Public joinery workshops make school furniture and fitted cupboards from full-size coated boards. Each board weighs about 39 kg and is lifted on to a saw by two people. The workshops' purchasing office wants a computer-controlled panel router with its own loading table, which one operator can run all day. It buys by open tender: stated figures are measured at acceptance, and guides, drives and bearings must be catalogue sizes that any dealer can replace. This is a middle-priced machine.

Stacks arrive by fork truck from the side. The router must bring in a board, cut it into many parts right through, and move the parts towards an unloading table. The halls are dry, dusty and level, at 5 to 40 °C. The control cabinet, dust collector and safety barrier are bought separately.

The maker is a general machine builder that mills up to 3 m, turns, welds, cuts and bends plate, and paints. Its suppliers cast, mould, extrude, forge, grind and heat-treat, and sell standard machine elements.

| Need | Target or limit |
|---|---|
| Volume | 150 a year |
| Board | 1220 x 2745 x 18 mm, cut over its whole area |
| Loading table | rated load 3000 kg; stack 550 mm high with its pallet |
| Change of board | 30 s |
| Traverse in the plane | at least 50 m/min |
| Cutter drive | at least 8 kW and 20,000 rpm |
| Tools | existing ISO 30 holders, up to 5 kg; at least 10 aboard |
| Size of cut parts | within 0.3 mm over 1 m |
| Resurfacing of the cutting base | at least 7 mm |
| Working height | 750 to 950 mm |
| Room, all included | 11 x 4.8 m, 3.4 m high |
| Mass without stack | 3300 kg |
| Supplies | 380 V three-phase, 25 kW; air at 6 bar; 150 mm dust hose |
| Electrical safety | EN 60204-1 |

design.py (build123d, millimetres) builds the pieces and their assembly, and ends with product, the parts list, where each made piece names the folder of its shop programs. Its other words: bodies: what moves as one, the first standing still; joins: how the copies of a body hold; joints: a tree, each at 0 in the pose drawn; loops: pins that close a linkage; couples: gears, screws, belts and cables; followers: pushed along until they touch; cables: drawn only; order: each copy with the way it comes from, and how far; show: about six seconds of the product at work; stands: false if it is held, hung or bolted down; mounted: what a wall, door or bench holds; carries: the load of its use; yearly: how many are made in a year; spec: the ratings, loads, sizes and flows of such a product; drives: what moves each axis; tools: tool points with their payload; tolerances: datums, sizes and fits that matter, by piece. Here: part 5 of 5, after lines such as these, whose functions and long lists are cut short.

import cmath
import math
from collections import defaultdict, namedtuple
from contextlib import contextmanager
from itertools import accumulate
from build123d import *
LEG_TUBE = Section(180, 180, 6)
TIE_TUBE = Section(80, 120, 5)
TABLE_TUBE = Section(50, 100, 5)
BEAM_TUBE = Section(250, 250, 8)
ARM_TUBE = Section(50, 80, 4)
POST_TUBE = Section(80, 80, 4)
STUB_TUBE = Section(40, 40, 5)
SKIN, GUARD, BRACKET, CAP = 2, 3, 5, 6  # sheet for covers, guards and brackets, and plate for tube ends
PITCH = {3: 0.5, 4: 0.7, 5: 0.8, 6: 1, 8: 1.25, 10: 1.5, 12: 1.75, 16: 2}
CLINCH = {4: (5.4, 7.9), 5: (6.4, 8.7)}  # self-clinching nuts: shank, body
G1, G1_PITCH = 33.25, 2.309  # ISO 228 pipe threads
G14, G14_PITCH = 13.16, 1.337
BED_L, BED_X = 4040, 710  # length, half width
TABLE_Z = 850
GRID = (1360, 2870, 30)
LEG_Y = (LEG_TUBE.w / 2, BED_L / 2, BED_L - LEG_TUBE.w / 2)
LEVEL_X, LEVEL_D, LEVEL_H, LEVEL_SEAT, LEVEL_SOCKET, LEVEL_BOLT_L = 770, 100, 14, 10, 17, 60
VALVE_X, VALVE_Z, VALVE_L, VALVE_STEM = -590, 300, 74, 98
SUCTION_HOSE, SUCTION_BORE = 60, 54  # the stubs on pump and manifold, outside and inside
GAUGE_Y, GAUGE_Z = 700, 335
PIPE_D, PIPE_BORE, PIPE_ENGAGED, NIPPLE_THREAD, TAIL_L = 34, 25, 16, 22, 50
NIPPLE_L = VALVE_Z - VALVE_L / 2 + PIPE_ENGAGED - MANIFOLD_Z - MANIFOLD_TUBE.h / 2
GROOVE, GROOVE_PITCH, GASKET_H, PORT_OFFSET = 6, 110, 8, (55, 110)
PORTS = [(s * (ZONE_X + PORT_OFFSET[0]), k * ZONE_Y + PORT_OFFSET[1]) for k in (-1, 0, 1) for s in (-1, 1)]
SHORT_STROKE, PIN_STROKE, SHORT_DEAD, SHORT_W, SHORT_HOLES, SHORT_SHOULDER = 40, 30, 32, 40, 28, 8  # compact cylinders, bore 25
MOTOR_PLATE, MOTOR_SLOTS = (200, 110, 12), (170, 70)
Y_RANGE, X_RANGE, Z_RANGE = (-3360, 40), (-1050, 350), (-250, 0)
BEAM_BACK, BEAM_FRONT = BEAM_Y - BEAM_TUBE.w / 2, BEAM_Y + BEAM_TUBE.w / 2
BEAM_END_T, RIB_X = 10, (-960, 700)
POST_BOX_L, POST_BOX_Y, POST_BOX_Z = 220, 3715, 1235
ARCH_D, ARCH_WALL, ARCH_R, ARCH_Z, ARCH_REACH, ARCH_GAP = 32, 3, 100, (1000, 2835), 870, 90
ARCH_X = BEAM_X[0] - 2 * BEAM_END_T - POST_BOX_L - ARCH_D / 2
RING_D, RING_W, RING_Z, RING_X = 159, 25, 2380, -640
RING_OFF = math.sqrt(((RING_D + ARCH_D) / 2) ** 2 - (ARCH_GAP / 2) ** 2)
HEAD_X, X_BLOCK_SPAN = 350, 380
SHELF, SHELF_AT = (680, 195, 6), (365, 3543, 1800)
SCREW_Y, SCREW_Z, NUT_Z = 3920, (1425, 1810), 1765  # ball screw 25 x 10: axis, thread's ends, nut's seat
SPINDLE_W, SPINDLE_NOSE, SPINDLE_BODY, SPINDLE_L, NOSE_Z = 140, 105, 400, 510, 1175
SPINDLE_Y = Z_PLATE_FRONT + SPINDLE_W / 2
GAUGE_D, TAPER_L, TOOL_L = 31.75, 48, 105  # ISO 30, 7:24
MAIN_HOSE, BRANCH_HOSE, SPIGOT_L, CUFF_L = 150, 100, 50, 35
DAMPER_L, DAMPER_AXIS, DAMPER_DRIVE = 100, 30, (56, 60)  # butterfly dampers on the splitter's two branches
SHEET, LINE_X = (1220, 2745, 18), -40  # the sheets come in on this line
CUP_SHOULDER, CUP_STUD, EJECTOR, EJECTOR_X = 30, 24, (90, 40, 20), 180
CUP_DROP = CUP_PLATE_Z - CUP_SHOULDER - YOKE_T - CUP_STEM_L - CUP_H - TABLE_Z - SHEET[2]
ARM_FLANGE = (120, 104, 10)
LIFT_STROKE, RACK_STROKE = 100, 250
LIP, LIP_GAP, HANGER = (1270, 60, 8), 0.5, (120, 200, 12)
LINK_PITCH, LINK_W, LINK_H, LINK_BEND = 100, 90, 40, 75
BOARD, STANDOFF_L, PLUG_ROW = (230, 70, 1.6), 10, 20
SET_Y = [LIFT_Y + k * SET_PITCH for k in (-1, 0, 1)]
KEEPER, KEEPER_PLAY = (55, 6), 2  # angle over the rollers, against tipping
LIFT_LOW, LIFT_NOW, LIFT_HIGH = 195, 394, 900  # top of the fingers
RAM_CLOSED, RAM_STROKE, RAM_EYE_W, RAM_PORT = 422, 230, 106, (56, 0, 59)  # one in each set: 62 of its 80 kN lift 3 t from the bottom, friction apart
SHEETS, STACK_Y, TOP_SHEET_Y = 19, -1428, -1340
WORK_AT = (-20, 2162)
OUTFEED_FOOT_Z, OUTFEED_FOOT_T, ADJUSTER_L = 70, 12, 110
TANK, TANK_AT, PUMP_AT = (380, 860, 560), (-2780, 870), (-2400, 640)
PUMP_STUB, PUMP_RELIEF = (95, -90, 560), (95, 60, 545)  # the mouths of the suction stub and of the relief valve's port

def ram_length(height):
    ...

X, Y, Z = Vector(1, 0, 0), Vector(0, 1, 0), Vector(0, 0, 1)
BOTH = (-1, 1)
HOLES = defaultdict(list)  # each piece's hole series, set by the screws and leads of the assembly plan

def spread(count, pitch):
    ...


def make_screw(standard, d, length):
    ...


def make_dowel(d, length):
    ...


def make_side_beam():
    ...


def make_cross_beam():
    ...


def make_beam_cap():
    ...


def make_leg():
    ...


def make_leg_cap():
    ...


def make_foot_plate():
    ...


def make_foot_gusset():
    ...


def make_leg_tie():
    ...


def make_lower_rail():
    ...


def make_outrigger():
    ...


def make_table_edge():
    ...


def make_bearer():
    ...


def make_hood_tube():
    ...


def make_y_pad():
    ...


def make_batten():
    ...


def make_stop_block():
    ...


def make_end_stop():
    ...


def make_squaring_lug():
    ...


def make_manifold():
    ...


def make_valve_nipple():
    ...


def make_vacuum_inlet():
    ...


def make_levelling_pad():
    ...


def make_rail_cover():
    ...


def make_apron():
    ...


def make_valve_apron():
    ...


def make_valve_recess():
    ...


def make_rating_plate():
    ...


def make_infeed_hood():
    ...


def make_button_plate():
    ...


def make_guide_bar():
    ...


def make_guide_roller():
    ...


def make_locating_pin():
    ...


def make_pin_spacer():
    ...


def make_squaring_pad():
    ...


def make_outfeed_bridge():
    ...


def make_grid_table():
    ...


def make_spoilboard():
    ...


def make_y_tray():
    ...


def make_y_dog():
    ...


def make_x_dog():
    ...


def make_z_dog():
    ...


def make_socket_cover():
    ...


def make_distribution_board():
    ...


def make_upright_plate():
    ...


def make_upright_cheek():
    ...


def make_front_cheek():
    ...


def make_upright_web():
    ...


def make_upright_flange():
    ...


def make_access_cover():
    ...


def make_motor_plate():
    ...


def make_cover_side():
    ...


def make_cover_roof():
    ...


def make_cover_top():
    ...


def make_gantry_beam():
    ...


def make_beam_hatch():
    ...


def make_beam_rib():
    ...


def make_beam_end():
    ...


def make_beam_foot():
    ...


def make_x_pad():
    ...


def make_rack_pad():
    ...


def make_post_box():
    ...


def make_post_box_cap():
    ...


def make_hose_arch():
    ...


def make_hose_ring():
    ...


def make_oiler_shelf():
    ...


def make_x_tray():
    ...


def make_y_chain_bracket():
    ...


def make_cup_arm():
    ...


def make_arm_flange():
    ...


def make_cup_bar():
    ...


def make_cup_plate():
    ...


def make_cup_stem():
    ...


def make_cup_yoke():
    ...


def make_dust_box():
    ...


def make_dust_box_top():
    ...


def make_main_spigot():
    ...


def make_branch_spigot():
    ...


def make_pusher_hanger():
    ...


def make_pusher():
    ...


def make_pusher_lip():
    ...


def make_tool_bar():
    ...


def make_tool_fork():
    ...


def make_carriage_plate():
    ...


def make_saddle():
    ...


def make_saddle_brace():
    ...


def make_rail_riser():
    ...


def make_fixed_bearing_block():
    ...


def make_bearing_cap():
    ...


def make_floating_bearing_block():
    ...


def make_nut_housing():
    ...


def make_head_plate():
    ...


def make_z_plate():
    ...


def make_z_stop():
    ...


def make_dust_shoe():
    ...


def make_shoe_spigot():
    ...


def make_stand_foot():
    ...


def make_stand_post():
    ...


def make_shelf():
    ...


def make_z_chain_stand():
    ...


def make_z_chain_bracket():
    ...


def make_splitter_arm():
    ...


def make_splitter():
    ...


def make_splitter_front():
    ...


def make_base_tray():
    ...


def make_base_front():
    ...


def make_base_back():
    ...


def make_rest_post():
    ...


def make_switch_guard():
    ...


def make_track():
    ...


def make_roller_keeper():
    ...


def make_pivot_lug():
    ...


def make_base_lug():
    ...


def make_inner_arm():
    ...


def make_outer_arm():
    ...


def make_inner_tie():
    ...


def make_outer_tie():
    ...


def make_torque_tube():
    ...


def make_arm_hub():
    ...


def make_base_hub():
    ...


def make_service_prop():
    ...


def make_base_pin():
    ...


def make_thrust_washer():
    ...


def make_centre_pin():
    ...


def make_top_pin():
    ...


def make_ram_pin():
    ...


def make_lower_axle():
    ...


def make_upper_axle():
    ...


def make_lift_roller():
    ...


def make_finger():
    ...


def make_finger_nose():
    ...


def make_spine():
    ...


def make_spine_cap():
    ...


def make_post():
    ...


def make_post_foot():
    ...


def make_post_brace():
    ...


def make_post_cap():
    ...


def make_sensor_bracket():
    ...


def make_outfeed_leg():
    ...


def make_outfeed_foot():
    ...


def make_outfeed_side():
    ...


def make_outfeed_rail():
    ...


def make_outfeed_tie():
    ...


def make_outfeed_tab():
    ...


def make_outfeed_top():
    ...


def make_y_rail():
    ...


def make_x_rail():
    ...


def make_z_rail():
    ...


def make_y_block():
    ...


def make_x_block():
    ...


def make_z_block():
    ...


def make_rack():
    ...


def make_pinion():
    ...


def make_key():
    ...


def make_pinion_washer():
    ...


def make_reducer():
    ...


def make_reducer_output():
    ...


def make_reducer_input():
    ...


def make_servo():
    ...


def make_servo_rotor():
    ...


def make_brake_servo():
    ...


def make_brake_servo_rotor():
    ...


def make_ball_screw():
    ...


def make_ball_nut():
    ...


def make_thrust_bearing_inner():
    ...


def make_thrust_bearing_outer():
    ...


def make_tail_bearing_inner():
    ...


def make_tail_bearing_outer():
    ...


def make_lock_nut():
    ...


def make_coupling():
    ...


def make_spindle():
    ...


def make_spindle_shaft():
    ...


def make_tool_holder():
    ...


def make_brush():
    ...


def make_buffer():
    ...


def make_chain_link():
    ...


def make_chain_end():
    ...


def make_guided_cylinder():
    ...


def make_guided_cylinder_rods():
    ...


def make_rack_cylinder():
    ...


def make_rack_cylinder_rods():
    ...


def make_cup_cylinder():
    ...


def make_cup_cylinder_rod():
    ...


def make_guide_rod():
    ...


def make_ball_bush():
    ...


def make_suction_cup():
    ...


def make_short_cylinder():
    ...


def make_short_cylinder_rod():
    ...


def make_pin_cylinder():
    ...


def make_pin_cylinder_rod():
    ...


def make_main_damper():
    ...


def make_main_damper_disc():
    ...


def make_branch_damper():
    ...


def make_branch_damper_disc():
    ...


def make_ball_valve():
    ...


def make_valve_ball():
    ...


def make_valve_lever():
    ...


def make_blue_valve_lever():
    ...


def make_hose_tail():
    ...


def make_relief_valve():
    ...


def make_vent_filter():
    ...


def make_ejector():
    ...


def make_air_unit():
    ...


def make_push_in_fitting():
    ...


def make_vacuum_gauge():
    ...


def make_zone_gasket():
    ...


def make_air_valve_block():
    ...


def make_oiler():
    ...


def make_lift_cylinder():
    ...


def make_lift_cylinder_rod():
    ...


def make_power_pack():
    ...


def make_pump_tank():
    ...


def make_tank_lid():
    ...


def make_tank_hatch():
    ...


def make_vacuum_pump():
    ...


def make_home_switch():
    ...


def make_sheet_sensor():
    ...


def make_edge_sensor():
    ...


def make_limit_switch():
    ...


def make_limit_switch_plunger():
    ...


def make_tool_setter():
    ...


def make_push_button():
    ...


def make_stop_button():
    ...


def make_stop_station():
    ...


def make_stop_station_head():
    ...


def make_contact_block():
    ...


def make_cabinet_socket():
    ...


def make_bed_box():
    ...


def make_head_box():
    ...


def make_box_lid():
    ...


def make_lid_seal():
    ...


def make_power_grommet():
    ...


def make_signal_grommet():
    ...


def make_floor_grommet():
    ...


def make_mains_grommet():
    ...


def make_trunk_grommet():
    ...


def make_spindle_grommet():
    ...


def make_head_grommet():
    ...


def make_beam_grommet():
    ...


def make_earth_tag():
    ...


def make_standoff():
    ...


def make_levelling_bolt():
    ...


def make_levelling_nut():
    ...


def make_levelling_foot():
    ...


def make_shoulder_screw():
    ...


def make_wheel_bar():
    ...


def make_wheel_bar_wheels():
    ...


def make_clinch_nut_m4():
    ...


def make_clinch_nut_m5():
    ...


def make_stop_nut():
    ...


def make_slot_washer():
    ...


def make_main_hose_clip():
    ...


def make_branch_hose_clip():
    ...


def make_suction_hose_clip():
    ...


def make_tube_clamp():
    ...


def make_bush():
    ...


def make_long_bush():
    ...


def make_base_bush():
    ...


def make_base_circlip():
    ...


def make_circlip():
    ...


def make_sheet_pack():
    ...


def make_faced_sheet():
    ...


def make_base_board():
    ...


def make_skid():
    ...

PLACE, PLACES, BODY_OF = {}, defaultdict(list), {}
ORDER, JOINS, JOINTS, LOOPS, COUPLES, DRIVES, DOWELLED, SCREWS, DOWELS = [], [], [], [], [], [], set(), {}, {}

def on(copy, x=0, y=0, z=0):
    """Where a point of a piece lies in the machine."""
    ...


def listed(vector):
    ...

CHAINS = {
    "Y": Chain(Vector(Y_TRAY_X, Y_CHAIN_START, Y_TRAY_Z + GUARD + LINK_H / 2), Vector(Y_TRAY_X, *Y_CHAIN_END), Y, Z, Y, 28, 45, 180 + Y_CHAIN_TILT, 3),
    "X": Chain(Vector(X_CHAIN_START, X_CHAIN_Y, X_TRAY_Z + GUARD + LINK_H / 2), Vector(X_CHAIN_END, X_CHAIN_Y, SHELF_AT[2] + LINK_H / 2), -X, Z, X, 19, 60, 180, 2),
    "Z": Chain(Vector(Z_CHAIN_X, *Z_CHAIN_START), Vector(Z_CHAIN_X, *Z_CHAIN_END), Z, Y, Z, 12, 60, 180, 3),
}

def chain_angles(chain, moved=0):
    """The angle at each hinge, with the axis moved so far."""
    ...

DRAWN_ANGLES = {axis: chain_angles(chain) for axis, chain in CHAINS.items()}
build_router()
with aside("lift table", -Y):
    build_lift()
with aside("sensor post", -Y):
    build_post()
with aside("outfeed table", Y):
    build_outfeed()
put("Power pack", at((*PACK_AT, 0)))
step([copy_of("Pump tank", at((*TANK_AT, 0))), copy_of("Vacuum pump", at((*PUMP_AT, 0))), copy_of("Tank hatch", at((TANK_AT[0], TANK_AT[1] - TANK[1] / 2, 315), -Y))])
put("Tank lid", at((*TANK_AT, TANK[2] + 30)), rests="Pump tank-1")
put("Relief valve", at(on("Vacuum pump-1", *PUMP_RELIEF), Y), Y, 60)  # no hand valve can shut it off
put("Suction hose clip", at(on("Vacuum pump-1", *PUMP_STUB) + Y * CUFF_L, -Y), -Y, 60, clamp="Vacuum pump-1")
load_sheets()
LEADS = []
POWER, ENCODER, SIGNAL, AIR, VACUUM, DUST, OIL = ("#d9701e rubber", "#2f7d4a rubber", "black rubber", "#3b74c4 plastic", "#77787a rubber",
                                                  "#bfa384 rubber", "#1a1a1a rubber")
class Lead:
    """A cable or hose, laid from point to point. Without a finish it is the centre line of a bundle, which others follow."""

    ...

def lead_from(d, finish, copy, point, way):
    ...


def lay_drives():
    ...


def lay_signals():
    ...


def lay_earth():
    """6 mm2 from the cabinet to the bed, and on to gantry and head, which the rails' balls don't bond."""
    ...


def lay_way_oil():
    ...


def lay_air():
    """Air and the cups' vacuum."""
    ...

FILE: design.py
def lay_hoses():
    """Vacuum, oil and dust. The dust hoses are of thin polyurethane on a wire helix, and bend to about their own diameter."""
    for k in range(1, 7):
        port = on(f"Hose tail-{k + 6}", z=TAIL_L)
        hose = lead_from(32, VACUUM, f"Hose tail-{k}", (0, 0, TAIL_L), Z).go(z=543).go(x=-484)
        if port.Y > LEG_Y[1]:
            hose.via((port.X / 3 + 40 * k - 260, LEG_Y[1], 470 - 36 * (k // 5)), Y)
        hose.via(port - Z * 20, Z).via(port, Z)
    lead_from(8, AIR, "Push in fitting-1", (0, 0, 20), Z).go(z=260).go(x=-560, y=GAUGE_Y).go(z=GAUGE_Z).go(x=on("Vacuum gauge-1", z=-50).X)
    suction = lead_from(SUCTION_HOSE + 5, DUST, "Vacuum pump-1", PUMP_STUB, -Y)  # its bore fits both stubs
    suction.via((-2240, 250, 290), -Z).via((-2205, 490, 34), (0.3, 1, 0)).via((-2080, 850, 34), (0.6, 1, 0))
    floor = Lead(suction.d, VACUUM, *suction.points[-1]).via((-1900, 1070, 34), (1, 0.8, 0)).via((-1400, 1230, 34), X).via((-500, 1130, 34), (1, -0.2, 0))
    floor.via((-130, 780, 90), (0, -1, 0.2)).plug("Vacuum inlet-1", (0, 0, SPIGOT_L), -Z)
    lead_from(18, VACUUM, "Pump tank-1", (TANK[0] / 2, 15 - TANK[1] / 2, 200), X).via((-2420, 460, 130), X).via((-2340, 470, 220), Z).plug("Vacuum pump-1", (60, -125, 310), (0, 0.6, 0.8))
    for k, (y, lane) in enumerate(zip(SET_Y, spread(3, 35)), 1):  # between the base's back and the lowered spine
        hose = lead_from(14, OIL, "Power pack-1", (-50, lane - 120, 320), -X).go(x=800).go(z=88).go(x=710, y=y).go(x=570)
        hose.plug(f"Lift cylinder-{k}", RAM_PORT, Z)
    main = Lead(MAIN_HOSE, DUST, "frame", (-2600, BED_L / 2, 300), X)  # from the collector, beside the middle of the gantry's travel
    main.via((-1830, POST_BOX_Y - 20, 360), (0.5, 0.25, 0.9), "gantry").via((-1640, POST_BOX_Y, 1100), (0.15, 0, 1))
    main.via(on("Hose ring-1"), Z).ahead(330).via((ARCH_X + 150, POST_BOX_Y, ARCH_Z[1] + RING_OFF + 15), X).via(on("Hose ring-2"), X).ahead(RING_W)
    main.via((-220, 3880, 2640), (0.5, 0.3, -0.8)).via((130, 4100, 2400), (1, 0.4, -0.1), "carriage").plug("Main spigot-1", (0, 0, SPIGOT_L), -Z)
    loader = lead_from(MAIN_HOSE, DUST, "Main damper-1", (0, 0, DAMPER_L), Z).go(y=3450).via((410, 3180, 1760), (-0.7, -0.25, -0.65))
    loader.via((70, 3110, 1580), (-0.7, -0.15, -0.6), "gantry").plug("Main spigot-3", (0, 0, SPIGOT_L), -Z)
    hood = lead_from(BRANCH_HOSE, DUST, "Branch damper-1", (0, 0, DAMPER_L), Z)  # its forward bow pays out the slide's stroke
    hood.via((150, 4480, 1520), -Z, "slide").plug("Shoe spigot-1", (0, 0, SPIGOT_L), -Z)
    for s, k in zip(BOTH, (2, 3)):
        hose = lead_from(BRANCH_HOSE, DUST, f"Branch spigot-{k + 2}", (0, 0, SPIGOT_L), Z).via((LINE_X + s * 230, 3130, 985), (s, 0.3, 0))
        hose.via((s * 440, 3250, 1075), (s * 0.4, 0.7, 0.7)).via((s * 470, 3400, 1165), Y, "pusher").plug(f"Branch spigot-{k}", (0, 0, SPIGOT_L), -Z)


lay_drives()
lay_signals()
lay_earth()
lay_way_oil()
lay_air()
lay_hoses()
CABLES = [{"d": lead.d, "finish": lead.finish, "through": [[body, listed(point), listed(way)] for body, point, way in lead.points]} for lead in LEADS]

def show():
    steps, now = [], dict.fromkeys(CHAINS, 0)

    def move(seconds, **targets):
        targets = {name.replace("_", " "): value for name, value in targets.items()}
        start = {name: now.get(name, 0) for name in targets}
        count = max([1, *(math.ceil(abs(targets[axis] - start[axis]) / LINK_PITCH) for axis in CHAINS if axis in targets)])
        for k in range(1, count + 1):
            pose = {name: start[name] + (value - start[name]) * k / count for name, value in targets.items()}
            now.update(pose)
            for axis, chain in CHAINS.items():
                if axis in targets:
                    for n, (angle, drawn) in enumerate(zip(chain_angles(chain, now[axis])[:-1], DRAWN_ANGLES[axis]), 1):
                        if chain.links - n not in (chain.knee, chain.knee + 2):
                            pose[f"{axis} link {n}"] = angle - drawn
            steps.append({"move": {name: round(value, 3) for name, value in pose.items()}, "seconds": round(seconds / count, 3), "steady": True})

    pads, stroke, whole_way = 9.5, Y_RANGE[1] - Y_RANGE[0], WORK_AT[1] - TOP_SHEET_Y
    contact = WORK_AT[1] - SHEET[1] / 2 - BEAM_BACK - LIP[2] - 0.5  # the pusher's lip reaches the cut sheet
    move(0.6, Y=-800, spindle=360)
    move(0.4, Z=TABLE_Z + SHEET[2] + 0.5 + TOOL_L - NOSE_Z, spindle=720)
    move(0.9, X=-800, spindle=1440)
    move(0.6, Y=-1400, spindle=2160)
    move(0.3, Z=0, spindle=2520)
    move(1.2, Y=Y_RANGE[0], X=0)
    move(0.4, cup_1=CUP_DROP, cup_2=CUP_DROP, pusher=LIFT_STROKE, pusher_damper=90, cutter_damper=-90)
    move(0.4, Y=contact, next_sheet=contact - Y_RANGE[0])
    move(1.8, Y=Y_RANGE[1], next_sheet=stroke, cut_sheet=Y_RANGE[1] - contact)
    move(0.5, cup_1=0, cup_2=0, pusher=0, pusher_damper=0, cutter_damper=0, lift=ram_length(LIFT_NOW + SHEET[2]) - ram_length(LIFT_NOW))
    move(0.3, Y=Y_RANGE[1] + stroke - whole_way, locating_pin_1=PIN_STROKE, locating_pin_2=PIN_STROKE, locating_pin_3=PIN_STROKE)
    move(0.2, cup_1=CUP_DROP, cup_2=CUP_DROP)
    move(0.3, Y=Y_RANGE[1], next_sheet=whole_way)
    move(0.3, cup_1=0, cup_2=0, squaring_pad_1=pads, squaring_pad_2=pads)
    move(1.0, lift=ram_length(LIFT_LOW + 10) - ram_length(LIFT_NOW))
    return steps


# ================================================================ parts list
STEEL, SHEET_STEEL, ALUMINIUM, ACETAL = "mild steel S235", "steel DC01", "aluminium 6061-T6", "acetal (POM)"
WHITE, GREY, BLACK, GREEN, ORANGE = "#dfe0e2 paint", "#b4b4b4 paint", "#1d1d1f paint", "#6fb83c paint", "#dc6a28 paint"
MADE = [
    (STEEL, WHITE, "Side beam, Cross beam, Beam cap, Leg, Leg cap, Foot plate, Foot gusset, Leg tie, Lower rail, Outrigger, Table edge, Bearer, Hood tube, "
                   "Batten, Squaring lug, Manifold, Valve nipple, Vacuum inlet, Y tray, Outfeed bridge, Post, Post foot, Post brace, Post cap, Outfeed leg, "
                   "Outfeed foot, Outfeed side, Outfeed rail, Outfeed tie, Outfeed tab, Upright plate, Upright cheek, Front cheek, Upright web, Upright flange, Gantry beam, Beam rib, "
                   "Beam end, Beam foot, Post box, Post box cap, Oiler shelf, Pusher hanger, Hose arch, Hose ring, Y chain bracket, Splitter arm, Stand foot, "
                   "Stand post, Shelf, Z chain stand, Z chain bracket, Sensor bracket"),
    (SHEET_STEEL, WHITE, "Apron, Valve apron, Valve recess, Button plate, Access cover, Beam hatch, Cover side, Cover roof, Cover top, Splitter, Splitter front"),
    (STEEL, GREY, "Cup arm, Arm flange, Cup bar, Cup plate, Main spigot, Branch spigot, Switch guard"),
    (SHEET_STEEL, GREY, "Dust box, Dust box top"),
    (SHEET_STEEL, GREEN, "Infeed hood"),
    (STEEL, GREEN, "Guide bar, X tray"),
    (SHEET_STEEL, BLACK, "Rail cover"),
    (STEEL, BLACK, "Y pad, X pad, Rack pad, Stop block, End stop, Pusher, Base tray, Base front, Base back, Rest post, Track, Roller keeper, Inner tie, Outer tie, Torque tube, Service prop"),
    ("structural steel S355", BLACK, "Inner arm, Outer arm, Arm hub, Base hub, Pivot lug, Base lug"),
    (STEEL, ORANGE, "Finger, Finger nose, Spine, Spine cap"),
    (STEEL, "zinc steel", "Levelling pad, Y dog, X dog, Z dog, Pinion washer, Bearing cap, Cup stem, Cup yoke"),
    (STEEL, "blackened steel", "Motor plate"),
    ("alloy steel 42CrMo4", "ground steel", "Base pin, Centre pin, Top pin, Ram pin, Lower axle, Upper axle"),  # from quenched and tempered bar
    ("steel C45", "bright steel", "Lift roller"),
    ("phosphor bronze", "bronze", "Thrust washer"),
    (ALUMINIUM, "aluminium", "Carriage plate, Saddle, Saddle brace, Rail riser, Fixed bearing block, Floating bearing block, Nut housing, Head plate, "
                             "Z plate, Z stop, Dust shoe, Shoe spigot, Tool bar, Locating pin, Pin spacer, Rating plate"),
    (ACETAL, "black plastic", "Tool fork, Pusher lip, Squaring pad"),
    (ACETAL, "#4d6e5c plastic", "Guide roller"),
    ("phenolic laminate", "#c9c9c9 plastic", "Grid table, Socket cover"),
    ("MDF", "MDF", "Spoilboard"),
    ("MDF", WHITE, "Outfeed top"),
    ("FR4", "green plastic", "Distribution board"),
]
# name as sold, material, then piece, finish and grams of each part
BOUGHT = [
    ("profile rail and carriage 30, standard, 4000 long, 38.7 kN", "bearing steel", ("Y rail", "#6a6762 steel", 17900), ("Y block", "ground steel", 880)),
    ("profile rail and carriage 25, standard, 2040 long, 26.5 kN", "bearing steel", ("X rail", "ground steel", 6550), ("X block", "ground steel", 510)),
    ("profile rail and carriage 25, standard, 660 long, 26.5 kN", "bearing steel", ("Z rail", "ground steel", 2120), ("Z block", "ground steel", 510)),
    ("helical rack and pinion set, module 2, 30 teeth, hardened and ground", "steel", ("Rack", "blackened steel", 7900), ("Pinion", "blackened steel", 620)),
    ("parallel key DIN6885 A 6 x 6 x 32, steel C45", "steel", ("Key", "steel", 9)),
    ("planetary reducer 90, 10:1, 5 arcmin, with clamp hub for a 130 mm servo", "steel", ("Reducer", "#8c8068 paint", 3300), ("Reducer output", "steel", 1000), ("Reducer input", "steel", 380)),
    ("AC servo motor 130, 400 V 850 W, 5.4 N m at 1500 rpm, 3000 rpm at most, 17-bit encoder", "steel", ("Servo", "black paint", 4300), ("Servo rotor", "steel", 1900)),
    ("AC servo motor 130, 400 V 850 W, 5.4 N m at 1500 rpm, 3000 rpm at most, 17-bit encoder, 24 V spring brake", "steel", ("Brake servo", "black paint", 6100), ("Brake servo rotor", "steel", 1900)),
    ("ball screw and nut 25 x 10, thread 385 long, 29 kN", "bearing steel", ("Ball screw", "bright steel", 1600), ("Ball nut", "grey steel", 572)),
    ("angular contact ball bearing 7004, 20 x 42 x 12, sealed", "bearing steel", ("Thrust bearing inner", "steel", 22), ("Thrust bearing outer", "steel", 48)),
    ("deep groove ball bearing 6004, 20 x 42 x 12, sealed", "bearing steel", ("Tail bearing inner", "steel", 22), ("Tail bearing outer", "steel", 48)),
    ("bearing lock nut M20x1", "steel", ("Lock nut", "blackened steel", 32)),
    ("disc coupling 40 x 55 with clamp hubs, bores 17 and 19, 20 N m", "aluminium", ("Coupling", "aluminium", 150)),
    ("tool-changing spindle motor ISO 30, 380 V 9 kW 24000 rpm, air cooled, with mounting flange and drawbar clamp", "steel", ("Spindle", "anodised aluminium", 21000), ("Spindle shaft", "ground steel", 8000)),
    ("tool holder ISO 30 (ISO 7388-1) ER32 with pull stud and 12.7 mm router cutter", "steel", ("Tool holder", "ground steel", 900)),
    ("strip brush 85 mm, nylon bristles", "nylon", ("Brush", "black plastic", 250)),
    ("rubber buffer 30 x 20, one stud M8", "rubber", ("Buffer", "black rubber", 30)),
    ("energy chain 40 x 90, pitch 100, snap-together links, ends with tie combs", "PA6-GF30", ("Chain link", "#3c3a38 plastic", 70), ("Chain end", "#3c3a38 plastic", 65)),
    ("guided air cylinder 32 x 100, magnetic piston, 483 N at 6 bar", "aluminium", ("Guided cylinder", "anodised aluminium", 1700), ("Guided cylinder rods", "chrome", 1100)),
    ("guided air cylinder 32 x 250, magnetic piston, 483 N at 6 bar", "aluminium", ("Rack cylinder", "anodised aluminium", 3400), ("Rack cylinder rods", "chrome", 2000)),
    ("ISO air cylinder 40 x 100 with stroke adjuster, magnetic piston, 633 N at 6 bar", "aluminium", ("Cup cylinder", "anodised aluminium", 800), ("Cup cylinder rod", "grey steel", 900)),
    ("compact air cylinder 25 x 40, outside thread M8, magnetic piston, 295 N at 6 bar", "aluminium", ("Short cylinder", "anodised aluminium", 220), ("Short cylinder rod", "chrome", 70)),
    ("compact air cylinder 25 x 30, outside thread M8, magnetic piston, 295 N at 6 bar", "aluminium", ("Pin cylinder", "anodised aluminium", 195), ("Pin cylinder rod", "chrome", 60)),
    ("hardened and ground guide shaft 25 x 235, one end tapped M12", "steel", ("Guide rod", "chrome", 880)),
    ("flanged linear ball bush LMK25L, 25 x 40 x 112, sealed, 1560 N", "bearing steel", ("Ball bush", "steel", 540)),
    ("butterfly damper 150 with clamp socket and rotary air actuator, 4 N m at 6 bar", "steel", ("Main damper", "zinc steel", 1400), ("Main damper disc", "zinc steel", 350)),
    ("butterfly damper 100 with clamp socket and rotary air actuator, 4 N m at 6 bar", "steel", ("Branch damper", "zinc steel", 1100), ("Branch damper disc", "zinc steel", 180)),
    ("vacuum suction cup 140 mm, deep, nitrile, G1/4 male, 520 N", "nitrile rubber", ("Suction cup", "#b5aea4 plastic", 160)),
    ("ball valve G1, female, long stem, lever, DN 25", "brass", ("Ball valve", "brass", 800), ("Valve ball", "chrome", 140), ("Valve lever", "#55585c plastic", 80), ("Blue valve lever", "#1f4e9c plastic", 80)),
    ("hose barb fitting G1, hose 32 mm, with its clip", "brass", ("Hose tail", "brass", 200)),
    ("spring relief valve G1 with filter, opens at -0.8 bar", "brass", ("Relief valve", "brass", 280)),
    ("sintered vent filter G1", "brass", ("Vent filter", "brass", 150)),
    ("ejector, nozzle 1.3 mm, -0.85 bar from 6 bar, two ports, with silencer and vacuum switch", "aluminium", ("Ejector", "anodised aluminium", 160)),
    ("filter-regulator G1/4, 10 bar, with gauge, lockable shut-off and 24 V 3 W dump valve, vented without current", "aluminium", ("Air unit", "#8b8d90 paint", 950)),
    ("worm-drive hose clip 140-160 with cuff", "stainless steel", ("Main hose clip", "zinc steel", 70)),
    ("worm-drive hose clip 90-110 with cuff", "stainless steel", ("Branch hose clip", "zinc steel", 50)),
    ("worm-drive hose clip 50-70 with cuff", "stainless steel", ("Suction hose clip", "zinc steel", 35)),
    ("push-in fitting G1/4, tube 8 mm", "brass", ("Push in fitting", "nickel", 25)),
    ("panel vacuum gauge 100, front flange, -1 to 0 bar, G1/4", "steel", ("Vacuum gauge", "chrome", 500)),
    ("foam cord 6 x 8, 2.9 m", "foam", ("Zone gasket", "black rubber", 20)),
    ("solenoid valve manifold, five 5/2 valves, 24 V 2 W each, 16 switch inputs, IO-Link class B", "aluminium", ("Air valve block", "anodised aluminium", 1100)),
    ("automatic oiler 3 l, 24 V 20 W", "steel", ("Oiler", "#8b8d90 paint", 5000)),
    ("hydraulic cylinder 80/45 x 230, short build, bushed eyes for 40 and 30 mm pins, 250 bar, hose-burst valve", "steel", ("Lift cylinder", ORANGE, 8900), ("Lift cylinder rod", "chrome", 6500)),
    ("hydraulic power pack 380 V 3 kW, 160 bar, 9 l/min, with check, relief and 24 V lowering valves", "steel", ("Power pack", BLACK, 60000)),
    ("water-ring vacuum pump 380 V 7.5 kW, 280 m3/h, with its tank", "cast iron", ("Pump tank", "#5a5d60 paint", 55000), ("Vacuum pump", "#3f4245 paint", 150000),
     ("Tank hatch", "#93826c paint", 2000)),
    ("inductive home and limit switch, 24 V, 12 mm range", "PBT", ("Home switch", "#d98a1e plastic", 45)),
    ("diffuse photoelectric sensor, 24 V", "ABS", ("Sheet sensor", "black plastic", 50)),
    ("flat photoelectric sensor with background suppression, 24 V", "ABS", ("Edge sensor", "black plastic", 25)),
    ("plunger limit switch, 24 V 3 A, trips at 1.8 of 6 mm", "zinc", ("Limit switch", "grey plastic", 70), ("Limit switch plunger", "steel", 10)),
    ("tool length setter, 24 V", "steel", ("Tool setter", "steel", 250)),
    ("push button head 22 mm, momentary, green", "PA66", ("Push button", "#1f8a6a plastic", 20)),
    ("emergency stop head 22 mm, 40 mm mushroom, twist release", "PA66", ("Stop button", "#d8322a plastic", 35)),
    ("emergency stop station 68 x 68, 40 mm head, 2 NC, entries below and behind", "PC", ("Stop station", "#e8c21a plastic", 150), ("Stop station head", "#d8322a plastic", 20)),
    ("contact block with ring nut for a 22 mm head, two contacts, 24 V 6 A", "PA66", ("Contact block", "grey plastic", 45)),
    ("heavy-duty panel socket 10B with modular inserts, keyed, 500 V 35 A", "aluminium", ("Cabinet socket", "#8b8d90 paint", 150)),
    ("tubular cable lug M5, 6 mm2", "copper", ("Earth tag", "tin", 4)),
    ("heavy washer DIN 6340, 8.4 x 23 x 4", "steel", ("Slot washer", "blackened steel", 11)),
    ("steel terminal box 410 x 160 x 130, IP65, cut for three sockets and five entries", "steel", ("Bed box", GREY, 3500)),
    ("steel terminal box 410 x 160 x 130, IP65, cut for three entries", "steel", ("Head box", GREY, 3600)),
    ("insulating lid for a terminal box 410 x 160", "PC V0", ("Box lid", "#b4b4b4 plastic", 300)),
    ("self-adhesive EPDM foam seal 8 x 3, 1.1 m", "foam", ("Lid seal", "black rubber", 5)),
    *((f"snap-in membrane grommet IP65 with strain relief, 50 mm hole, for {cables}", "rubber", (f"{kind} grommet", "black rubber", 15))
      for kind, cables in (("Power", "five cables to 14 mm"), ("Signal", "14 cables to 8 mm"), ("Floor", "five cables of 5 mm"), ("Mains", "two cables of 12 mm"),
                           ("Trunk", "two cables to 8 mm"), ("Spindle", "one cable of 6 mm"), ("Head", "three cables to 5 mm"))),
    ("rubber grommet for a 50 mm hole in an 8 mm wall", "rubber", ("Beam grommet", "black rubber", 8)),
    ("levelling foot 80, stem M16", "steel", ("Levelling foot", "zinc steel", 380)),
    ("shoulder screw 10 x 40, M8, ISO 7379, 12.9", "steel", ("Shoulder screw", "steel", 38)),
    ("conveyor wheel bar 1240 long, 19 wheels on a shaft in ball bearings", "steel", ("Wheel bar", "zinc steel", 1400), ("Wheel bar wheels", "#4d6e5c plastic", 700)),
    ("tube clamp for 32 mm", "aluminium", ("Tube clamp", "aluminium", 160)),
    # The lift works in wood dust, so its bushes run dry and take no grease; they bear 60 MPa while turning.
    ("wrapped bronze bush 30 x 34 x 15, PTFE-lined, self-lubricating", "bronze", ("Bush", "bronze", 25)),
    ("wrapped bronze bush 30 x 34 x 30, PTFE-lined, self-lubricating", "bronze", ("Long bush", "bronze", 50)),
    ("wrapped bronze bush 40 x 44 x 30, PTFE-lined, self-lubricating", "bronze", ("Base bush", "bronze", 65)),
    ("shaft circlip DIN 471 30 x 1.5, groove 28.6 x 1.6", "spring steel", ("Circlip", "blackened steel", 4)),
    ("shaft circlip DIN 471 40 x 1.75, groove 37.5 x 1.85", "spring steel", ("Base circlip", "blackened steel", 7)),
    ("particleboard offcut 420 x 880 x 18 with a cleat", "MDF", ("Tank lid", "#d9c9b6 paint", 4650)),
    ("pack of 19 particleboard sheets 1220 x 2745 x 18", "MDF", ("Sheet pack", "#b8916a paint", 741000)),
    ("melamine-faced particleboard sheet 1220 x 2745 x 18", "MDF", ("Faced sheet", "#e9e9ec paint", 39000)),
    ("particleboard sheet 1220 x 2440 x 18", "MDF", ("Base board", "#b08350 paint", 35000)),
    ("pine skid 70 x 60 x 1280", "pine", ("Skid", "pine", 2700)),
]
PROPS = ("Sheet pack", "Faced sheet", "Base board", "Skid")


def thread(male, d, pitch, z0, z1, x=0, y=0):
    return {"male": male, "d": d, "pitch": pitch, "from": [x, y, z0], "to": [x, y, z1]}


THREADS = {
    "Ball screw": [thread(True, 20, 1, SCREW_Z[1] - SCREW_Z[0] + 22, SCREW_Z[1] - SCREW_Z[0] + 38)],
    "Lock nut": [thread(False, 20, 1, 0, 10)],
    "Buffer": [thread(True, 8, PITCH[8], 0, -20)],
    "Cup cylinder rod": [thread(True, 12, 1.25, -CUP_SHOULDER, -CUP_SHOULDER - CUP_STUD)],
    "Short cylinder rod": [thread(True, 8, PITCH[8], SHORT_SHOULDER, SHORT_SHOULDER + 11)],
    "Pin cylinder rod": [thread(True, 8, PITCH[8], SHORT_SHOULDER, SHORT_SHOULDER + 11)],
    "Levelling foot": [thread(True, 16, PITCH[16], 28, ADJUSTER_L)],
    "Suction cup": [thread(True, G14, G14_PITCH, 0, 9.5)],
    "Push in fitting": [thread(True, G14, G14_PITCH, 0, -8)],
    "Ball valve": [thread(False, G1, G1_PITCH, s * VALVE_L / 2, s * (VALVE_L / 2 - PIPE_ENGAGED)) for s in BOTH],
    "Hose tail": [thread(True, G1, G1_PITCH, 0, -PIPE_ENGAGED)],
    "Relief valve": [thread(True, G1, G1_PITCH, 0, -PIPE_ENGAGED)],
    "Vent filter": [thread(True, G1, G1_PITCH, 0, -PIPE_ENGAGED)],
    "Vacuum pump": [{"male": False, "d": G1, "pitch": G1_PITCH, "from": list(PUMP_RELIEF), "to": listed(Vector(PUMP_RELIEF) - Y * (PIPE_ENGAGED + 2))}],
    "Valve nipple": [thread(True, G1, G1_PITCH, NIPPLE_L, NIPPLE_L - NIPPLE_THREAD)],
    "Grid table": [thread(False, G1, G1_PITCH, 0, GRID[2] - GROOVE, x, y) for x, y in PORTS],
    "Push button": [thread(True, 22, 1.5, -1, -20)],
    "Stop button": [thread(True, 22, 1.5, -1, -20)],
    "Contact block": [thread(False, 22, 1.5, 0, -18)],
    "Shoulder screw": [thread(True, 8, PITCH[8], 0, -13)],
}
WALLS = {"Outrigger": STUB_TUBE.wall, "Table edge": TABLE_TUBE.wall, "Bearer": TABLE_TUBE.wall, "Hood tube": TIE_TUBE.wall, "Leg": LEG_TUBE.wall,
         "Cup arm": ARM_TUBE.wall, "Cup bar": ARM_TUBE.wall, "Roller keeper": KEEPER[1], "Motor plate": MOTOR_PLATE[2], "Shelf": SHELF[2],
         "Post box cap": BEAM_END_T, "Y chain bracket": BRACKET, "Z chain stand": BRACKET, "Z chain bracket": BRACKET, "Sensor bracket": BRACKET,
         "Post": POST_TUBE.wall, "Cup plate": ARM_FLANGE[2], "Gantry beam": BEAM_TUBE.wall}  # tapped right through


def parts_list():
    pieces = {name: {"folder": name.lower().replace(" ", "_"), "material": material, "finish": finish}
              for material, finish, names in MADE for name in names.split(", ")}
    for sold_as, material, *parts in BOUGHT:
        pieces.update({name: {"bought": sold_as, "material": material, "finish": finish, "grams": grams} for name, finish, grams in parts})
    for name, entry in pieces.items():
        tapped = [{"male": False, "d": h.d, "pitch": h.pitch, "from": list(h.at), "to": listed(Vector(h.at) + Vector(h.way) * WALLS.get(name, h.depth))}
                  for h in HOLES[name] if h.kind == "tap"]
        if tapped or name in THREADS:
            entry["threads"] = tapped + THREADS.get(name, [])
    for name in PROPS:
        pieces[name]["prop"] = True
    pieces["Circlip"]["flexible"] = True
    pieces["Base circlip"]["flexible"] = True
    pieces.update({name: {"bought": f"{standard} M{d}x{length}"} for name, (standard, d, length) in SCREWS.items()})
    pieces.update({name: {"bought": f"ISO2338 {d}x{length}"} for name, (d, length) in DOWELS.items()})
    return {**pieces, "Levelling bolt": {"bought": f"ISO4017 M16x{LEVEL_BOLT_L}"}, "Levelling nut": {"bought": "ISO4032 M16"},
            "Standoff": {"bought": f"STANDOFF M3x{STANDOFF_L}"}, "Stop nut": {"bought": "ISO7040 M5"},
            **{f"Clinch nut M{d}": {"bought": f"CLINCH M{d}"} for d in CLINCH}}


def copies(name, shape):
    return [place * shape for place in PLACES[name]]


if __name__ == "__main__":
    assembly = Compound(children=[
        *copies("Side beam", make_side_beam()),  # Side beam
        *copies("Cross beam", make_cross_beam()),  # Cross beam
        *copies("Beam cap", make_beam_cap()),  # Beam cap
        *copies("Leg", make_leg()),  # Leg
        *copies("Leg cap", make_leg_cap()),  # Leg cap
        *copies("Foot plate", make_foot_plate()),  # Foot plate
        *copies("Foot gusset", make_foot_gusset()),  # Foot gusset
        *copies("Leg tie", make_leg_tie()),  # Leg tie
        *copies("Lower rail", make_lower_rail()),  # Lower rail
        *copies("Outrigger", make_outrigger()),  # Outrigger
        *copies("Table edge", make_table_edge()),  # Table edge
        *copies("Bearer", make_bearer()),  # Bearer
        *copies("Hood tube", make_hood_tube()),  # Hood tube
        *copies("Y pad", make_y_pad()),  # Y pad
        *copies("Batten", make_batten()),  # Batten
        *copies("Stop block", make_stop_block()),  # Stop block
        *copies("End stop", make_end_stop()),  # End stop
        *copies("Squaring lug", make_squaring_lug()),  # Squaring lug
        *copies("Manifold", make_manifold()),  # Manifold
        *copies("Valve nipple", make_valve_nipple()),  # Valve nipple
        *copies("Vacuum inlet", make_vacuum_inlet()),  # Vacuum inlet
        *copies("Levelling pad", make_levelling_pad()),  # Levelling pad
        *copies("Rail cover", make_rail_cover()),  # Rail cover
        *copies("Apron", make_apron()),  # Apron
        *copies("Valve apron", make_valve_apron()),  # Valve apron
        *copies("Valve recess", make_valve_recess()),  # Valve recess
        *copies("Rating plate", make_rating_plate()),  # Rating plate
        *copies("Infeed hood", make_infeed_hood()),  # Infeed hood
        *copies("Button plate", make_button_plate()),  # Button plate
        *copies("Guide bar", make_guide_bar()),  # Guide bar
        *copies("Guide roller", make_guide_roller()),  # Guide roller
        *copies("Locating pin", make_locating_pin()),  # Locating pin
        *copies("Pin spacer", make_pin_spacer()),  # Pin spacer
        *copies("Squaring pad", make_squaring_pad()),  # Squaring pad

        *copies("Outfeed bridge", make_outfeed_bridge()),  # Outfeed bridge
        *copies("Grid table", make_grid_table()),  # Grid table
        *copies("Spoilboard", make_spoilboard()),  # Spoilboard
        *copies("Y tray", make_y_tray()),  # Y tray
        *copies("Y dog", make_y_dog()),  # Y dog
        *copies("X dog", make_x_dog()),  # X dog
        *copies("Z dog", make_z_dog()),  # Z dog
        *copies("Socket cover", make_socket_cover()),  # Socket cover
        *copies("Distribution board", make_distribution_board()),  # Distribution board
        *copies("Upright plate", make_upright_plate()),  # Upright plate
        *copies("Upright cheek", make_upright_cheek()),  # Upright cheek
        *copies("Front cheek", make_front_cheek()),  # Front cheek
        *copies("Upright web", make_upright_web()),  # Upright web
        *copies("Upright flange", make_upright_flange()),  # Upright flange
        *copies("Access cover", make_access_cover()),  # Access cover
        *copies("Motor plate", make_motor_plate()),  # Motor plate
        *copies("Cover side", make_cover_side()),  # Cover side
        *copies("Cover roof", make_cover_roof()),  # Cover roof
        *copies("Cover top", make_cover_top()),  # Cover top
        *copies("Gantry beam", make_gantry_beam()),  # Gantry beam
        *copies("Beam hatch", make_beam_hatch()),  # Beam hatch
        *copies("Beam rib", make_beam_rib()),  # Beam rib
        *copies("Beam end", make_beam_end()),  # Beam end
        *copies("Beam foot", make_beam_foot()),  # Beam foot
        *copies("X pad", make_x_pad()),  # X pad
        *copies("Rack pad", make_rack_pad()),  # Rack pad
        *copies("Post box", make_post_box()),  # Post box
        *copies("Post box cap", make_post_box_cap()),  # Post box cap
        *copies("Hose arch", make_hose_arch()),  # Hose arch
        *copies("Hose ring", make_hose_ring()),  # Hose ring
        *copies("Oiler shelf", make_oiler_shelf()),  # Oiler shelf
        *copies("X tray", make_x_tray()),  # X tray
        *copies("Y chain bracket", make_y_chain_bracket()),  # Y chain bracket
        *copies("Cup arm", make_cup_arm()),  # Cup arm
        *copies("Arm flange", make_arm_flange()),  # Arm flange
        *copies("Cup bar", make_cup_bar()),  # Cup bar
        *copies("Cup plate", make_cup_plate()),  # Cup plate
        *copies("Cup stem", make_cup_stem()),  # Cup stem
        *copies("Cup yoke", make_cup_yoke()),  # Cup yoke
        *copies("Dust box", make_dust_box()),  # Dust box
        *copies("Dust box top", make_dust_box_top()),  # Dust box top
        *copies("Main spigot", make_main_spigot()),  # Main spigot
        *copies("Branch spigot", make_branch_spigot()),  # Branch spigot
        *copies("Pusher hanger", make_pusher_hanger()),  # Pusher hanger
        *copies("Pusher", make_pusher()),  # Pusher
        *copies("Pusher lip", make_pusher_lip()),  # Pusher lip
        *copies("Tool bar", make_tool_bar()),  # Tool bar
        *copies("Tool fork", make_tool_fork()),  # Tool fork
        *copies("Carriage plate", make_carriage_plate()),  # Carriage plate
        *copies("Saddle", make_saddle()),  # Saddle
        *copies("Saddle brace", make_saddle_brace()),  # Saddle brace
        *copies("Rail riser", make_rail_riser()),  # Rail riser
        *copies("Fixed bearing block", make_fixed_bearing_block()),  # Fixed bearing block
        *copies("Bearing cap", make_bearing_cap()),  # Bearing cap
        *copies("Floating bearing block", make_floating_bearing_block()),  # Floating bearing block
        *copies("Nut housing", make_nut_housing()),  # Nut housing
        *copies("Head plate", make_head_plate()),  # Head plate
        *copies("Z plate", make_z_plate()),  # Z plate
        *copies("Z stop", make_z_stop()),  # Z stop
        *copies("Dust shoe", make_dust_shoe()),  # Dust shoe
        *copies("Shoe spigot", make_shoe_spigot()),  # Shoe spigot
        *copies("Stand foot", make_stand_foot()),  # Stand foot
        *copies("Stand post", make_stand_post()),  # Stand post
        *copies("Shelf", make_shelf()),  # Shelf
        *copies("Z chain stand", make_z_chain_stand()),  # Z chain stand
        *copies("Z chain bracket", make_z_chain_bracket()),  # Z chain bracket
        *copies("Splitter arm", make_splitter_arm()),  # Splitter arm
        *copies("Splitter", make_splitter()),  # Splitter
        *copies("Splitter front", make_splitter_front()),  # Splitter front
        *copies("Base tray", make_base_tray()),  # Base tray
        *copies("Base front", make_base_front()),  # Base front
        *copies("Base back", make_base_back()),  # Base back
        *copies("Rest post", make_rest_post()),  # Rest post
        *copies("Switch guard", make_switch_guard()),  # Switch guard
        *copies("Track", make_track()),  # Track
        *copies("Roller keeper", make_roller_keeper()),  # Roller keeper
        *copies("Pivot lug", make_pivot_lug()),  # Pivot lug
        *copies("Base lug", make_base_lug()),  # Base lug
        *copies("Inner arm", make_inner_arm()),  # Inner arm
        *copies("Outer arm", make_outer_arm()),  # Outer arm
        *copies("Inner tie", make_inner_tie()),  # Inner tie
        *copies("Outer tie", make_outer_tie()),  # Outer tie
        *copies("Torque tube", make_torque_tube()),  # Torque tube
        *copies("Arm hub", make_arm_hub()),  # Arm hub
        *copies("Base hub", make_base_hub()),  # Base hub
        *copies("Service prop", make_service_prop()),  # Service prop
        *copies("Base pin", make_base_pin()),  # Base pin
        *copies("Thrust washer", make_thrust_washer()),  # Thrust washer
        *copies("Centre pin", make_centre_pin()),  # Centre pin
        *copies("Top pin", make_top_pin()),  # Top pin
        *copies("Ram pin", make_ram_pin()),  # Ram pin
        *copies("Lower axle", make_lower_axle()),  # Lower axle
        *copies("Upper axle", make_upper_axle()),  # Upper axle
        *copies("Lift roller", make_lift_roller()),  # Lift roller
        *copies("Finger", make_finger()),  # Finger
        *copies("Finger nose", make_finger_nose()),  # Finger nose
        *copies("Spine", make_spine()),  # Spine
        *copies("Spine cap", make_spine_cap()),  # Spine cap
        *copies("Post", make_post()),  # Post
        *copies("Post foot", make_post_foot()),  # Post foot
        *copies("Post brace", make_post_brace()),  # Post brace
        *copies("Post cap", make_post_cap()),  # Post cap
        *copies("Sensor bracket", make_sensor_bracket()),  # Sensor bracket
        *copies("Outfeed leg", make_outfeed_leg()),  # Outfeed leg
        *copies("Outfeed foot", make_outfeed_foot()),  # Outfeed foot
        *copies("Outfeed side", make_outfeed_side()),  # Outfeed side
        *copies("Outfeed rail", make_outfeed_rail()),  # Outfeed rail
        *copies("Outfeed tie", make_outfeed_tie()),  # Outfeed tie
        *copies("Outfeed tab", make_outfeed_tab()),  # Outfeed tab
        *copies("Outfeed top", make_outfeed_top()),  # Outfeed top
        *copies("Y rail", make_y_rail()),  # Y rail
        *copies("X rail", make_x_rail()),  # X rail
        *copies("Z rail", make_z_rail()),  # Z rail
        *copies("Y block", make_y_block()),  # Y block
        *copies("X block", make_x_block()),  # X block
        *copies("Z block", make_z_block()),  # Z block
        *copies("Rack", make_rack()),  # Rack
        *copies("Pinion", make_pinion()),  # Pinion
        *copies("Key", make_key()),  # Key
        *copies("Pinion washer", make_pinion_washer()),  # Pinion washer
        *copies("Reducer", make_reducer()),  # Reducer
        *copies("Reducer output", make_reducer_output()),  # Reducer output
        *copies("Reducer input", make_reducer_input()),  # Reducer input
        *copies("Servo", make_servo()),  # Servo
        *copies("Servo rotor", make_servo_rotor()),  # Servo rotor
        *copies("Brake servo", make_brake_servo()),  # Brake servo
        *copies("Brake servo rotor", make_brake_servo_rotor()),  # Brake servo rotor
        *copies("Ball screw", make_ball_screw()),  # Ball screw
        *copies("Ball nut", make_ball_nut()),  # Ball nut
        *copies("Thrust bearing inner", make_thrust_bearing_inner()),  # Thrust bearing inner
        *copies("Thrust bearing outer", make_thrust_bearing_outer()),  # Thrust bearing outer
        *copies("Tail bearing inner", make_tail_bearing_inner()),  # Tail bearing inner
        *copies("Tail bearing outer", make_tail_bearing_outer()),  # Tail bearing outer
        *copies("Lock nut", make_lock_nut()),  # Lock nut
        *copies("Coupling", make_coupling()),  # Coupling
        *copies("Spindle", make_spindle()),  # Spindle
        *copies("Spindle shaft", make_spindle_shaft()),  # Spindle shaft
        *copies("Tool holder", make_tool_holder()),  # Tool holder
        *copies("Brush", make_brush()),  # Brush
        *copies("Buffer", make_buffer()),  # Buffer
        *copies("Chain link", make_chain_link()),  # Chain link
        *copies("Chain end", make_chain_end()),  # Chain end
        *copies("Guided cylinder", make_guided_cylinder()),  # Guided cylinder
        *copies("Guided cylinder rods", make_guided_cylinder_rods()),  # Guided cylinder rods
        *copies("Rack cylinder", make_rack_cylinder()),  # Rack cylinder
        *copies("Rack cylinder rods", make_rack_cylinder_rods()),  # Rack cylinder rods
        *copies("Cup cylinder", make_cup_cylinder()),  # Cup cylinder
        *copies("Cup cylinder rod", make_cup_cylinder_rod()),  # Cup cylinder rod
        *copies("Guide rod", make_guide_rod()),  # Guide rod
        *copies("Ball bush", make_ball_bush()),  # Ball bush
        *copies("Suction cup", make_suction_cup()),  # Suction cup
        *copies("Short cylinder", make_short_cylinder()),  # Short cylinder
        *copies("Short cylinder rod", make_short_cylinder_rod()),  # Short cylinder rod
        *copies("Pin cylinder", make_pin_cylinder()),  # Pin cylinder
        *copies("Pin cylinder rod", make_pin_cylinder_rod()),  # Pin cylinder rod
        *copies("Main damper", make_main_damper()),  # Main damper
        *copies("Main damper disc", make_main_damper_disc()),  # Main damper disc
        *copies("Branch damper", make_branch_damper()),  # Branch damper
        *copies("Branch damper disc", make_branch_damper_disc()),  # Branch damper disc
        *copies("Ball valve", make_ball_valve()),  # Ball valve
        *copies("Valve ball", make_valve_ball()),  # Valve ball
        *copies("Valve lever", make_valve_lever()),  # Valve lever
        *copies("Blue valve lever", make_blue_valve_lever()),  # Blue valve lever
        *copies("Hose tail", make_hose_tail()),  # Hose tail
        *copies("Relief valve", make_relief_valve()),  # Relief valve
        *copies("Vent filter", make_vent_filter()),  # Vent filter
        *copies("Ejector", make_ejector()),  # Ejector
        *copies("Air unit", make_air_unit()),  # Air unit
        *copies("Push in fitting", make_push_in_fitting()),  # Push in fitting
        *copies("Vacuum gauge", make_vacuum_gauge()),  # Vacuum gauge
        *copies("Zone gasket", make_zone_gasket()),  # Zone gasket
        *copies("Air valve block", make_air_valve_block()),  # Air valve block
        *copies("Oiler", make_oiler()),  # Oiler
        *copies("Lift cylinder", make_lift_cylinder()),  # Lift cylinder
        *copies("Lift cylinder rod", make_lift_cylinder_rod()),  # Lift cylinder rod
        *copies("Power pack", make_power_pack()),  # Power pack
        *copies("Pump tank", make_pump_tank()),  # Pump tank
        *copies("Tank lid", make_tank_lid()),  # Tank lid
        *copies("Tank hatch", make_tank_hatch()),  # Tank hatch
        *copies("Vacuum pump", make_vacuum_pump()),  # Vacuum pump
        *copies("Home switch", make_home_switch()),  # Home switch
        *copies("Sheet sensor", make_sheet_sensor()),  # Sheet sensor
        *copies("Edge sensor", make_edge_sensor()),  # Edge sensor
        *copies("Limit switch", make_limit_switch()),  # Limit switch
        *copies("Limit switch plunger", make_limit_switch_plunger()),  # Limit switch plunger
        *copies("Tool setter", make_tool_setter()),  # Tool setter
        *copies("Push button", make_push_button()),  # Push button
        *copies("Stop button", make_stop_button()),  # Stop button
        *copies("Stop station", make_stop_station()),  # Stop station
        *copies("Stop station head", make_stop_station_head()),  # Stop station head
        *copies("Contact block", make_contact_block()),  # Contact block
        *copies("Cabinet socket", make_cabinet_socket()),  # Cabinet socket
        *copies("Bed box", make_bed_box()),  # Bed box
        *copies("Head box", make_head_box()),  # Head box
        *copies("Box lid", make_box_lid()),  # Box lid
        *copies("Lid seal", make_lid_seal()),  # Lid seal
        *copies("Power grommet", make_power_grommet()),  # Power grommet
        *copies("Signal grommet", make_signal_grommet()),  # Signal grommet
        *copies("Floor grommet", make_floor_grommet()),  # Floor grommet
        *copies("Mains grommet", make_mains_grommet()),  # Mains grommet
        *copies("Trunk grommet", make_trunk_grommet()),  # Trunk grommet
        *copies("Spindle grommet", make_spindle_grommet()),  # Spindle grommet
        *copies("Head grommet", make_head_grommet()),  # Head grommet
        *copies("Beam grommet", make_beam_grommet()),  # Beam grommet
        *copies("Earth tag", make_earth_tag()),  # Earth tag
        *copies("Standoff", make_standoff()),  # Standoff
        *copies("Levelling bolt", make_levelling_bolt()),  # Levelling bolt
        *copies("Levelling nut", make_levelling_nut()),  # Levelling nut
        *copies("Levelling foot", make_levelling_foot()),  # Levelling foot
        *copies("Shoulder screw", make_shoulder_screw()),  # Shoulder screw
        *copies("Wheel bar", make_wheel_bar()),  # Wheel bar
        *copies("Wheel bar wheels", make_wheel_bar_wheels()),  # Wheel bar wheels
        *copies("Clinch nut M4", make_clinch_nut_m4()),  # Clinch nut M4
        *copies("Clinch nut M5", make_clinch_nut_m5()),  # Clinch nut M5
        *copies("Stop nut", make_stop_nut()),  # Stop nut
        *copies("Slot washer", make_slot_washer()),  # Slot washer
        *copies("Main hose clip", make_main_hose_clip()),  # Main hose clip
        *copies("Branch hose clip", make_branch_hose_clip()),  # Branch hose clip
        *copies("Suction hose clip", make_suction_hose_clip()),  # Suction hose clip
        *copies("Tube clamp", make_tube_clamp()),  # Tube clamp
        *copies("Bush", make_bush()),  # Bush
        *copies("Long bush", make_long_bush()),  # Long bush
        *copies("Base bush", make_base_bush()),  # Base bush
        *copies("Circlip", make_circlip()),  # Circlip
        *copies("Base circlip", make_base_circlip()),  # Base circlip
        *copies("Sheet pack", make_sheet_pack()),  # Sheet pack
        *copies("Faced sheet", make_faced_sheet()),  # Faced sheet
        *copies("Base board", make_base_board()),  # Base board
        *copies("Skid", make_skid()),  # Skid
        *copies("Cap screw M3x6", make_screw("ISO4762", 3, 6)),  # Cap screw M3x6
        *copies("Cap screw M4x12", make_screw("ISO4762", 4, 12)),  # Cap screw M4x12
        *copies("Cap screw M4x20", make_screw("ISO4762", 4, 20)),  # Cap screw M4x20
        *copies("Cap screw M4x25", make_screw("ISO4762", 4, 25)),  # Cap screw M4x25
        *copies("Cap screw M4x30", make_screw("ISO4762", 4, 30)),  # Cap screw M4x30
        *copies("Cap screw M5x10", make_screw("ISO4762", 5, 10)),  # Cap screw M5x10
        *copies("Cap screw M5x12", make_screw("ISO4762", 5, 12)),  # Cap screw M5x12
        *copies("Cap screw M5x16", make_screw("ISO4762", 5, 16)),  # Cap screw M5x16
        *copies("Cap screw M5x25", make_screw("ISO4762", 5, 25)),  # Cap screw M5x25
        *copies("Cap screw M5x30", make_screw("ISO4762", 5, 30)),  # Cap screw M5x30
        *copies("Cap screw M5x65", make_screw("ISO4762", 5, 65)),  # Cap screw M5x65
        *copies("Cap screw M6x10", make_screw("ISO4762", 6, 10)),  # Cap screw M6x10
        *copies("Cap screw M6x12", make_screw("ISO4762", 6, 12)),  # Cap screw M6x12
        *copies("Cap screw M6x16", make_screw("ISO4762", 6, 16)),  # Cap screw M6x16
        *copies("Cap screw M6x20", make_screw("ISO4762", 6, 20)),  # Cap screw M6x20
        *copies("Cap screw M6x25", make_screw("ISO4762", 6, 25)),  # Cap screw M6x25
        *copies("Cap screw M6x30", make_screw("ISO4762", 6, 30)),  # Cap screw M6x30
        *copies("Cap screw M6x50", make_screw("ISO4762", 6, 50)),  # Cap screw M6x50
        *copies("Cap screw M6x55", make_screw("ISO4762", 6, 55)),  # Cap screw M6x55
        *copies("Cap screw M6x60", make_screw("ISO4762", 6, 60)),  # Cap screw M6x60
        *copies("Cap screw M6x65", make_screw("ISO4762", 6, 65)),  # Cap screw M6x65
        *copies("Cap screw M8x16", make_screw("ISO4762", 8, 16)),  # Cap screw M8x16
        *copies("Cap screw M8x20", make_screw("ISO4762", 8, 20)),  # Cap screw M8x20
        *copies("Cap screw M8x25", make_screw("ISO4762", 8, 25)),  # Cap screw M8x25
        *copies("Cap screw M8x30", make_screw("ISO4762", 8, 30)),  # Cap screw M8x30
        *copies("Cap screw M8x35", make_screw("ISO4762", 8, 35)),  # Cap screw M8x35
        *copies("Cap screw M8x40", make_screw("ISO4762", 8, 40)),  # Cap screw M8x40
        *copies("Cap screw M8x45", make_screw("ISO4762", 8, 45)),  # Cap screw M8x45
        *copies("Cap screw M8x55", make_screw("ISO4762", 8, 55)),  # Cap screw M8x55
        *copies("Cap screw M12x30", make_screw("ISO4762", 12, 30)),  # Cap screw M12x30
        *copies("Cap screw M12x35", make_screw("ISO4762", 12, 35)),  # Cap screw M12x35
        *copies("Button screw M4x8", make_screw("ISO7380", 4, 8)),  # Button screw M4x8
        *copies("Button screw M4x10", make_screw("ISO7380", 4, 10)),  # Button screw M4x10
        *copies("Button screw M4x25", make_screw("ISO7380", 4, 25)),  # Button screw M4x25
        *copies("Button screw M5x8", make_screw("ISO7380", 5, 8)),  # Button screw M5x8
        *copies("Button screw M5x10", make_screw("ISO7380", 5, 10)),  # Button screw M5x10
        *copies("Button screw M5x12", make_screw("ISO7380", 5, 12)),  # Button screw M5x12
        *copies("Button screw M5x16", make_screw("ISO7380", 5, 16)),  # Button screw M5x16
        *copies("Button screw M5x20", make_screw("ISO7380", 5, 20)),  # Button screw M5x20
        *copies("Button screw M6x8", make_screw("ISO7380", 6, 8)),  # Button screw M6x8
        *copies("Button screw M6x12", make_screw("ISO7380", 6, 12)),  # Button screw M6x12
        *copies("Button screw M6x16", make_screw("ISO7380", 6, 16)),  # Button screw M6x16
        *copies("Dowel 6x30", make_dowel(6, 30)),  # Dowel 6x30
        *copies("Dowel 8x24", make_dowel(8, 24)),  # Dowel 8x24
        *copies("Dowel 10x30", make_dowel(10, 30)),  # Dowel 10x30
    ])

product = {
    "name": "CNC panel router with loading lift",
    "yearly": 150,
    "pieces": parts_list(),
    "bodies": {body: [copy for copy in BODY_OF if BODY_OF[copy] == body] for body in dict.fromkeys(BODY_OF.values())},
    "joins": JOINS,
    "tolerances": {"together": [list(pair) for pair in sorted(DOWELLED)]},
    "joints": JOINTS,
    "loops": LOOPS,
    "couples": COUPLES,
    "followers": [{"joint": "limit plunger", "between": ["Limit switch plunger-1", "Spine-1"], "toward": 1}],
    "drives": DRIVES,
    "tools": [{"on": "Tool holder-1", "at": [HEAD_X, SPINDLE_Y, NOSE_Z - TOOL_L], "payload_kg": 5}],
    # Supply, from the control cabinet (left out) with its main switch and a breaker for each drive, to the sockets of the bed box:
    #   380 V three-phase and earth, 35 A in all, socket 1; 380 V, 22 A, socket 3;
    #   24 V 7 A, socket 2: one rail for the sensors, and a "safe" one through two contacts of the safety relay in series; 0 V is earthed in the cabinet.
    # Earth: from socket 1 to the bed, the beam and the head, each on a screw of its own; every motor by its cable's fourth core.
    # Y servos (2), X servo, Z servo: a 400 V servo drive each, 3.5 A, 8.5 A peak; orange 9 mm cable, 4 x 1.5 mm2, from socket 1.
    # Z brake: 24 V 0.5 A from the Z drive's brake output, on two more cores of its motor cable.
    # Encoders (4): 5 V 0.2 A from their drives; green 6 mm cable from socket 2.
    # Spindle: 11 kW inverter, 380 V 20 A; orange 14 mm cable, 4 x 4 mm2 and a pair for the thermistor, from socket 1.
    # Vacuum pump (15 A) and power pack (7 A): a contactor and overload relay each; black 12 mm cable, 4 x 2.5 mm2, from socket 3.
    #   The controller keeps the power pack off while the spindle cuts: all motors at once would draw 26 kW.
    # Each board has a multicore of its own to socket 2, fuses of 2 A (sensors) and 4 A (safe), 11 sensor, 2 valve, 3 coil and 3 stop ports.
    # Board 1 (bed box), sensor ports 2 to 11: lift limit, sheet sensor, tool setter, edge sensor, lift up and down (one lead), X ends (2), Y sides (2).
    #   Valve ports: bed and gantry valve blocks, 0.4 A each from the safe rail; the cylinders' end switches and the cups' vacuum switch are on their inputs.
    #   Coil ports: lowering valve 0.8 A, air dump valve 0.1 A, oiler 0.8 A. Each coil lies on 0 V, and the controller switches its plus from the
    #   safe rail (EN 60204-1, 9.4.3): a core crushed to earth blows the fuse, and a stuck output is dead once the safety relay opens.
    # Board 2 (head box, 8 mm multicore): Z ends (2), the spindle's fan and two drawbar sensors (one lead, to its signal plug), and the head valve block.
    # Stop buttons on the hood, both uprights and the lift's post: two opening contacts each, in two potential-free loops through board 1's stop ports
    #   and a 6 mm lead to socket 2. The safety relay drops the drives, the inverter, the power pack and the safe rail, so that the lift holds and
    #   the air is dumped; the table's vacuum stays on. Racks and scissor arms are open: the site's barrier, left out, is wired to the same relay.
    # Green buttons: lift up and down, only while held, and only with the cabinet's key at "set-up", which mutes the barrier and takes the torque
    #   off the servos and the spindle, so that the gantry can't run past a hand.
    # Air: 6 bar from the shop's line to the air unit on the far leg at the outfeed end.
    "cables": CABLES,
    "order": ORDER,
    "show": show(),
    "carries": [{"on": ["Finger-1", "Finger-2", "Finger-3"], "newtons": 29400}],
    # Only the lift and the post are anchored. Router, outfeed table, pump and power pack each stand free on the floor
    "stands": False,
    "mounted": [*(f"{piece}-{k + 1}" for piece in ("Levelling pad", "Base tray", "Post foot", "Levelling foot", "Power pack", "Pump tank", "Vacuum pump")
                  for k in range(len(PLACES[piece])))],
    "spec": {"grams": 2900000, "volts": 380, "watts": 25000,
             "flows": [{"of": "air", "bar": 1, "in": listed(on("Hose tail-1", z=TAIL_L - 5)), "out": listed(on("Vacuum inlet-1", z=SPIGOT_L - 5)),
                        "open": {"valve 2": 0}, "shut": {"valve 2": 90}, "bore": 20}]},
}
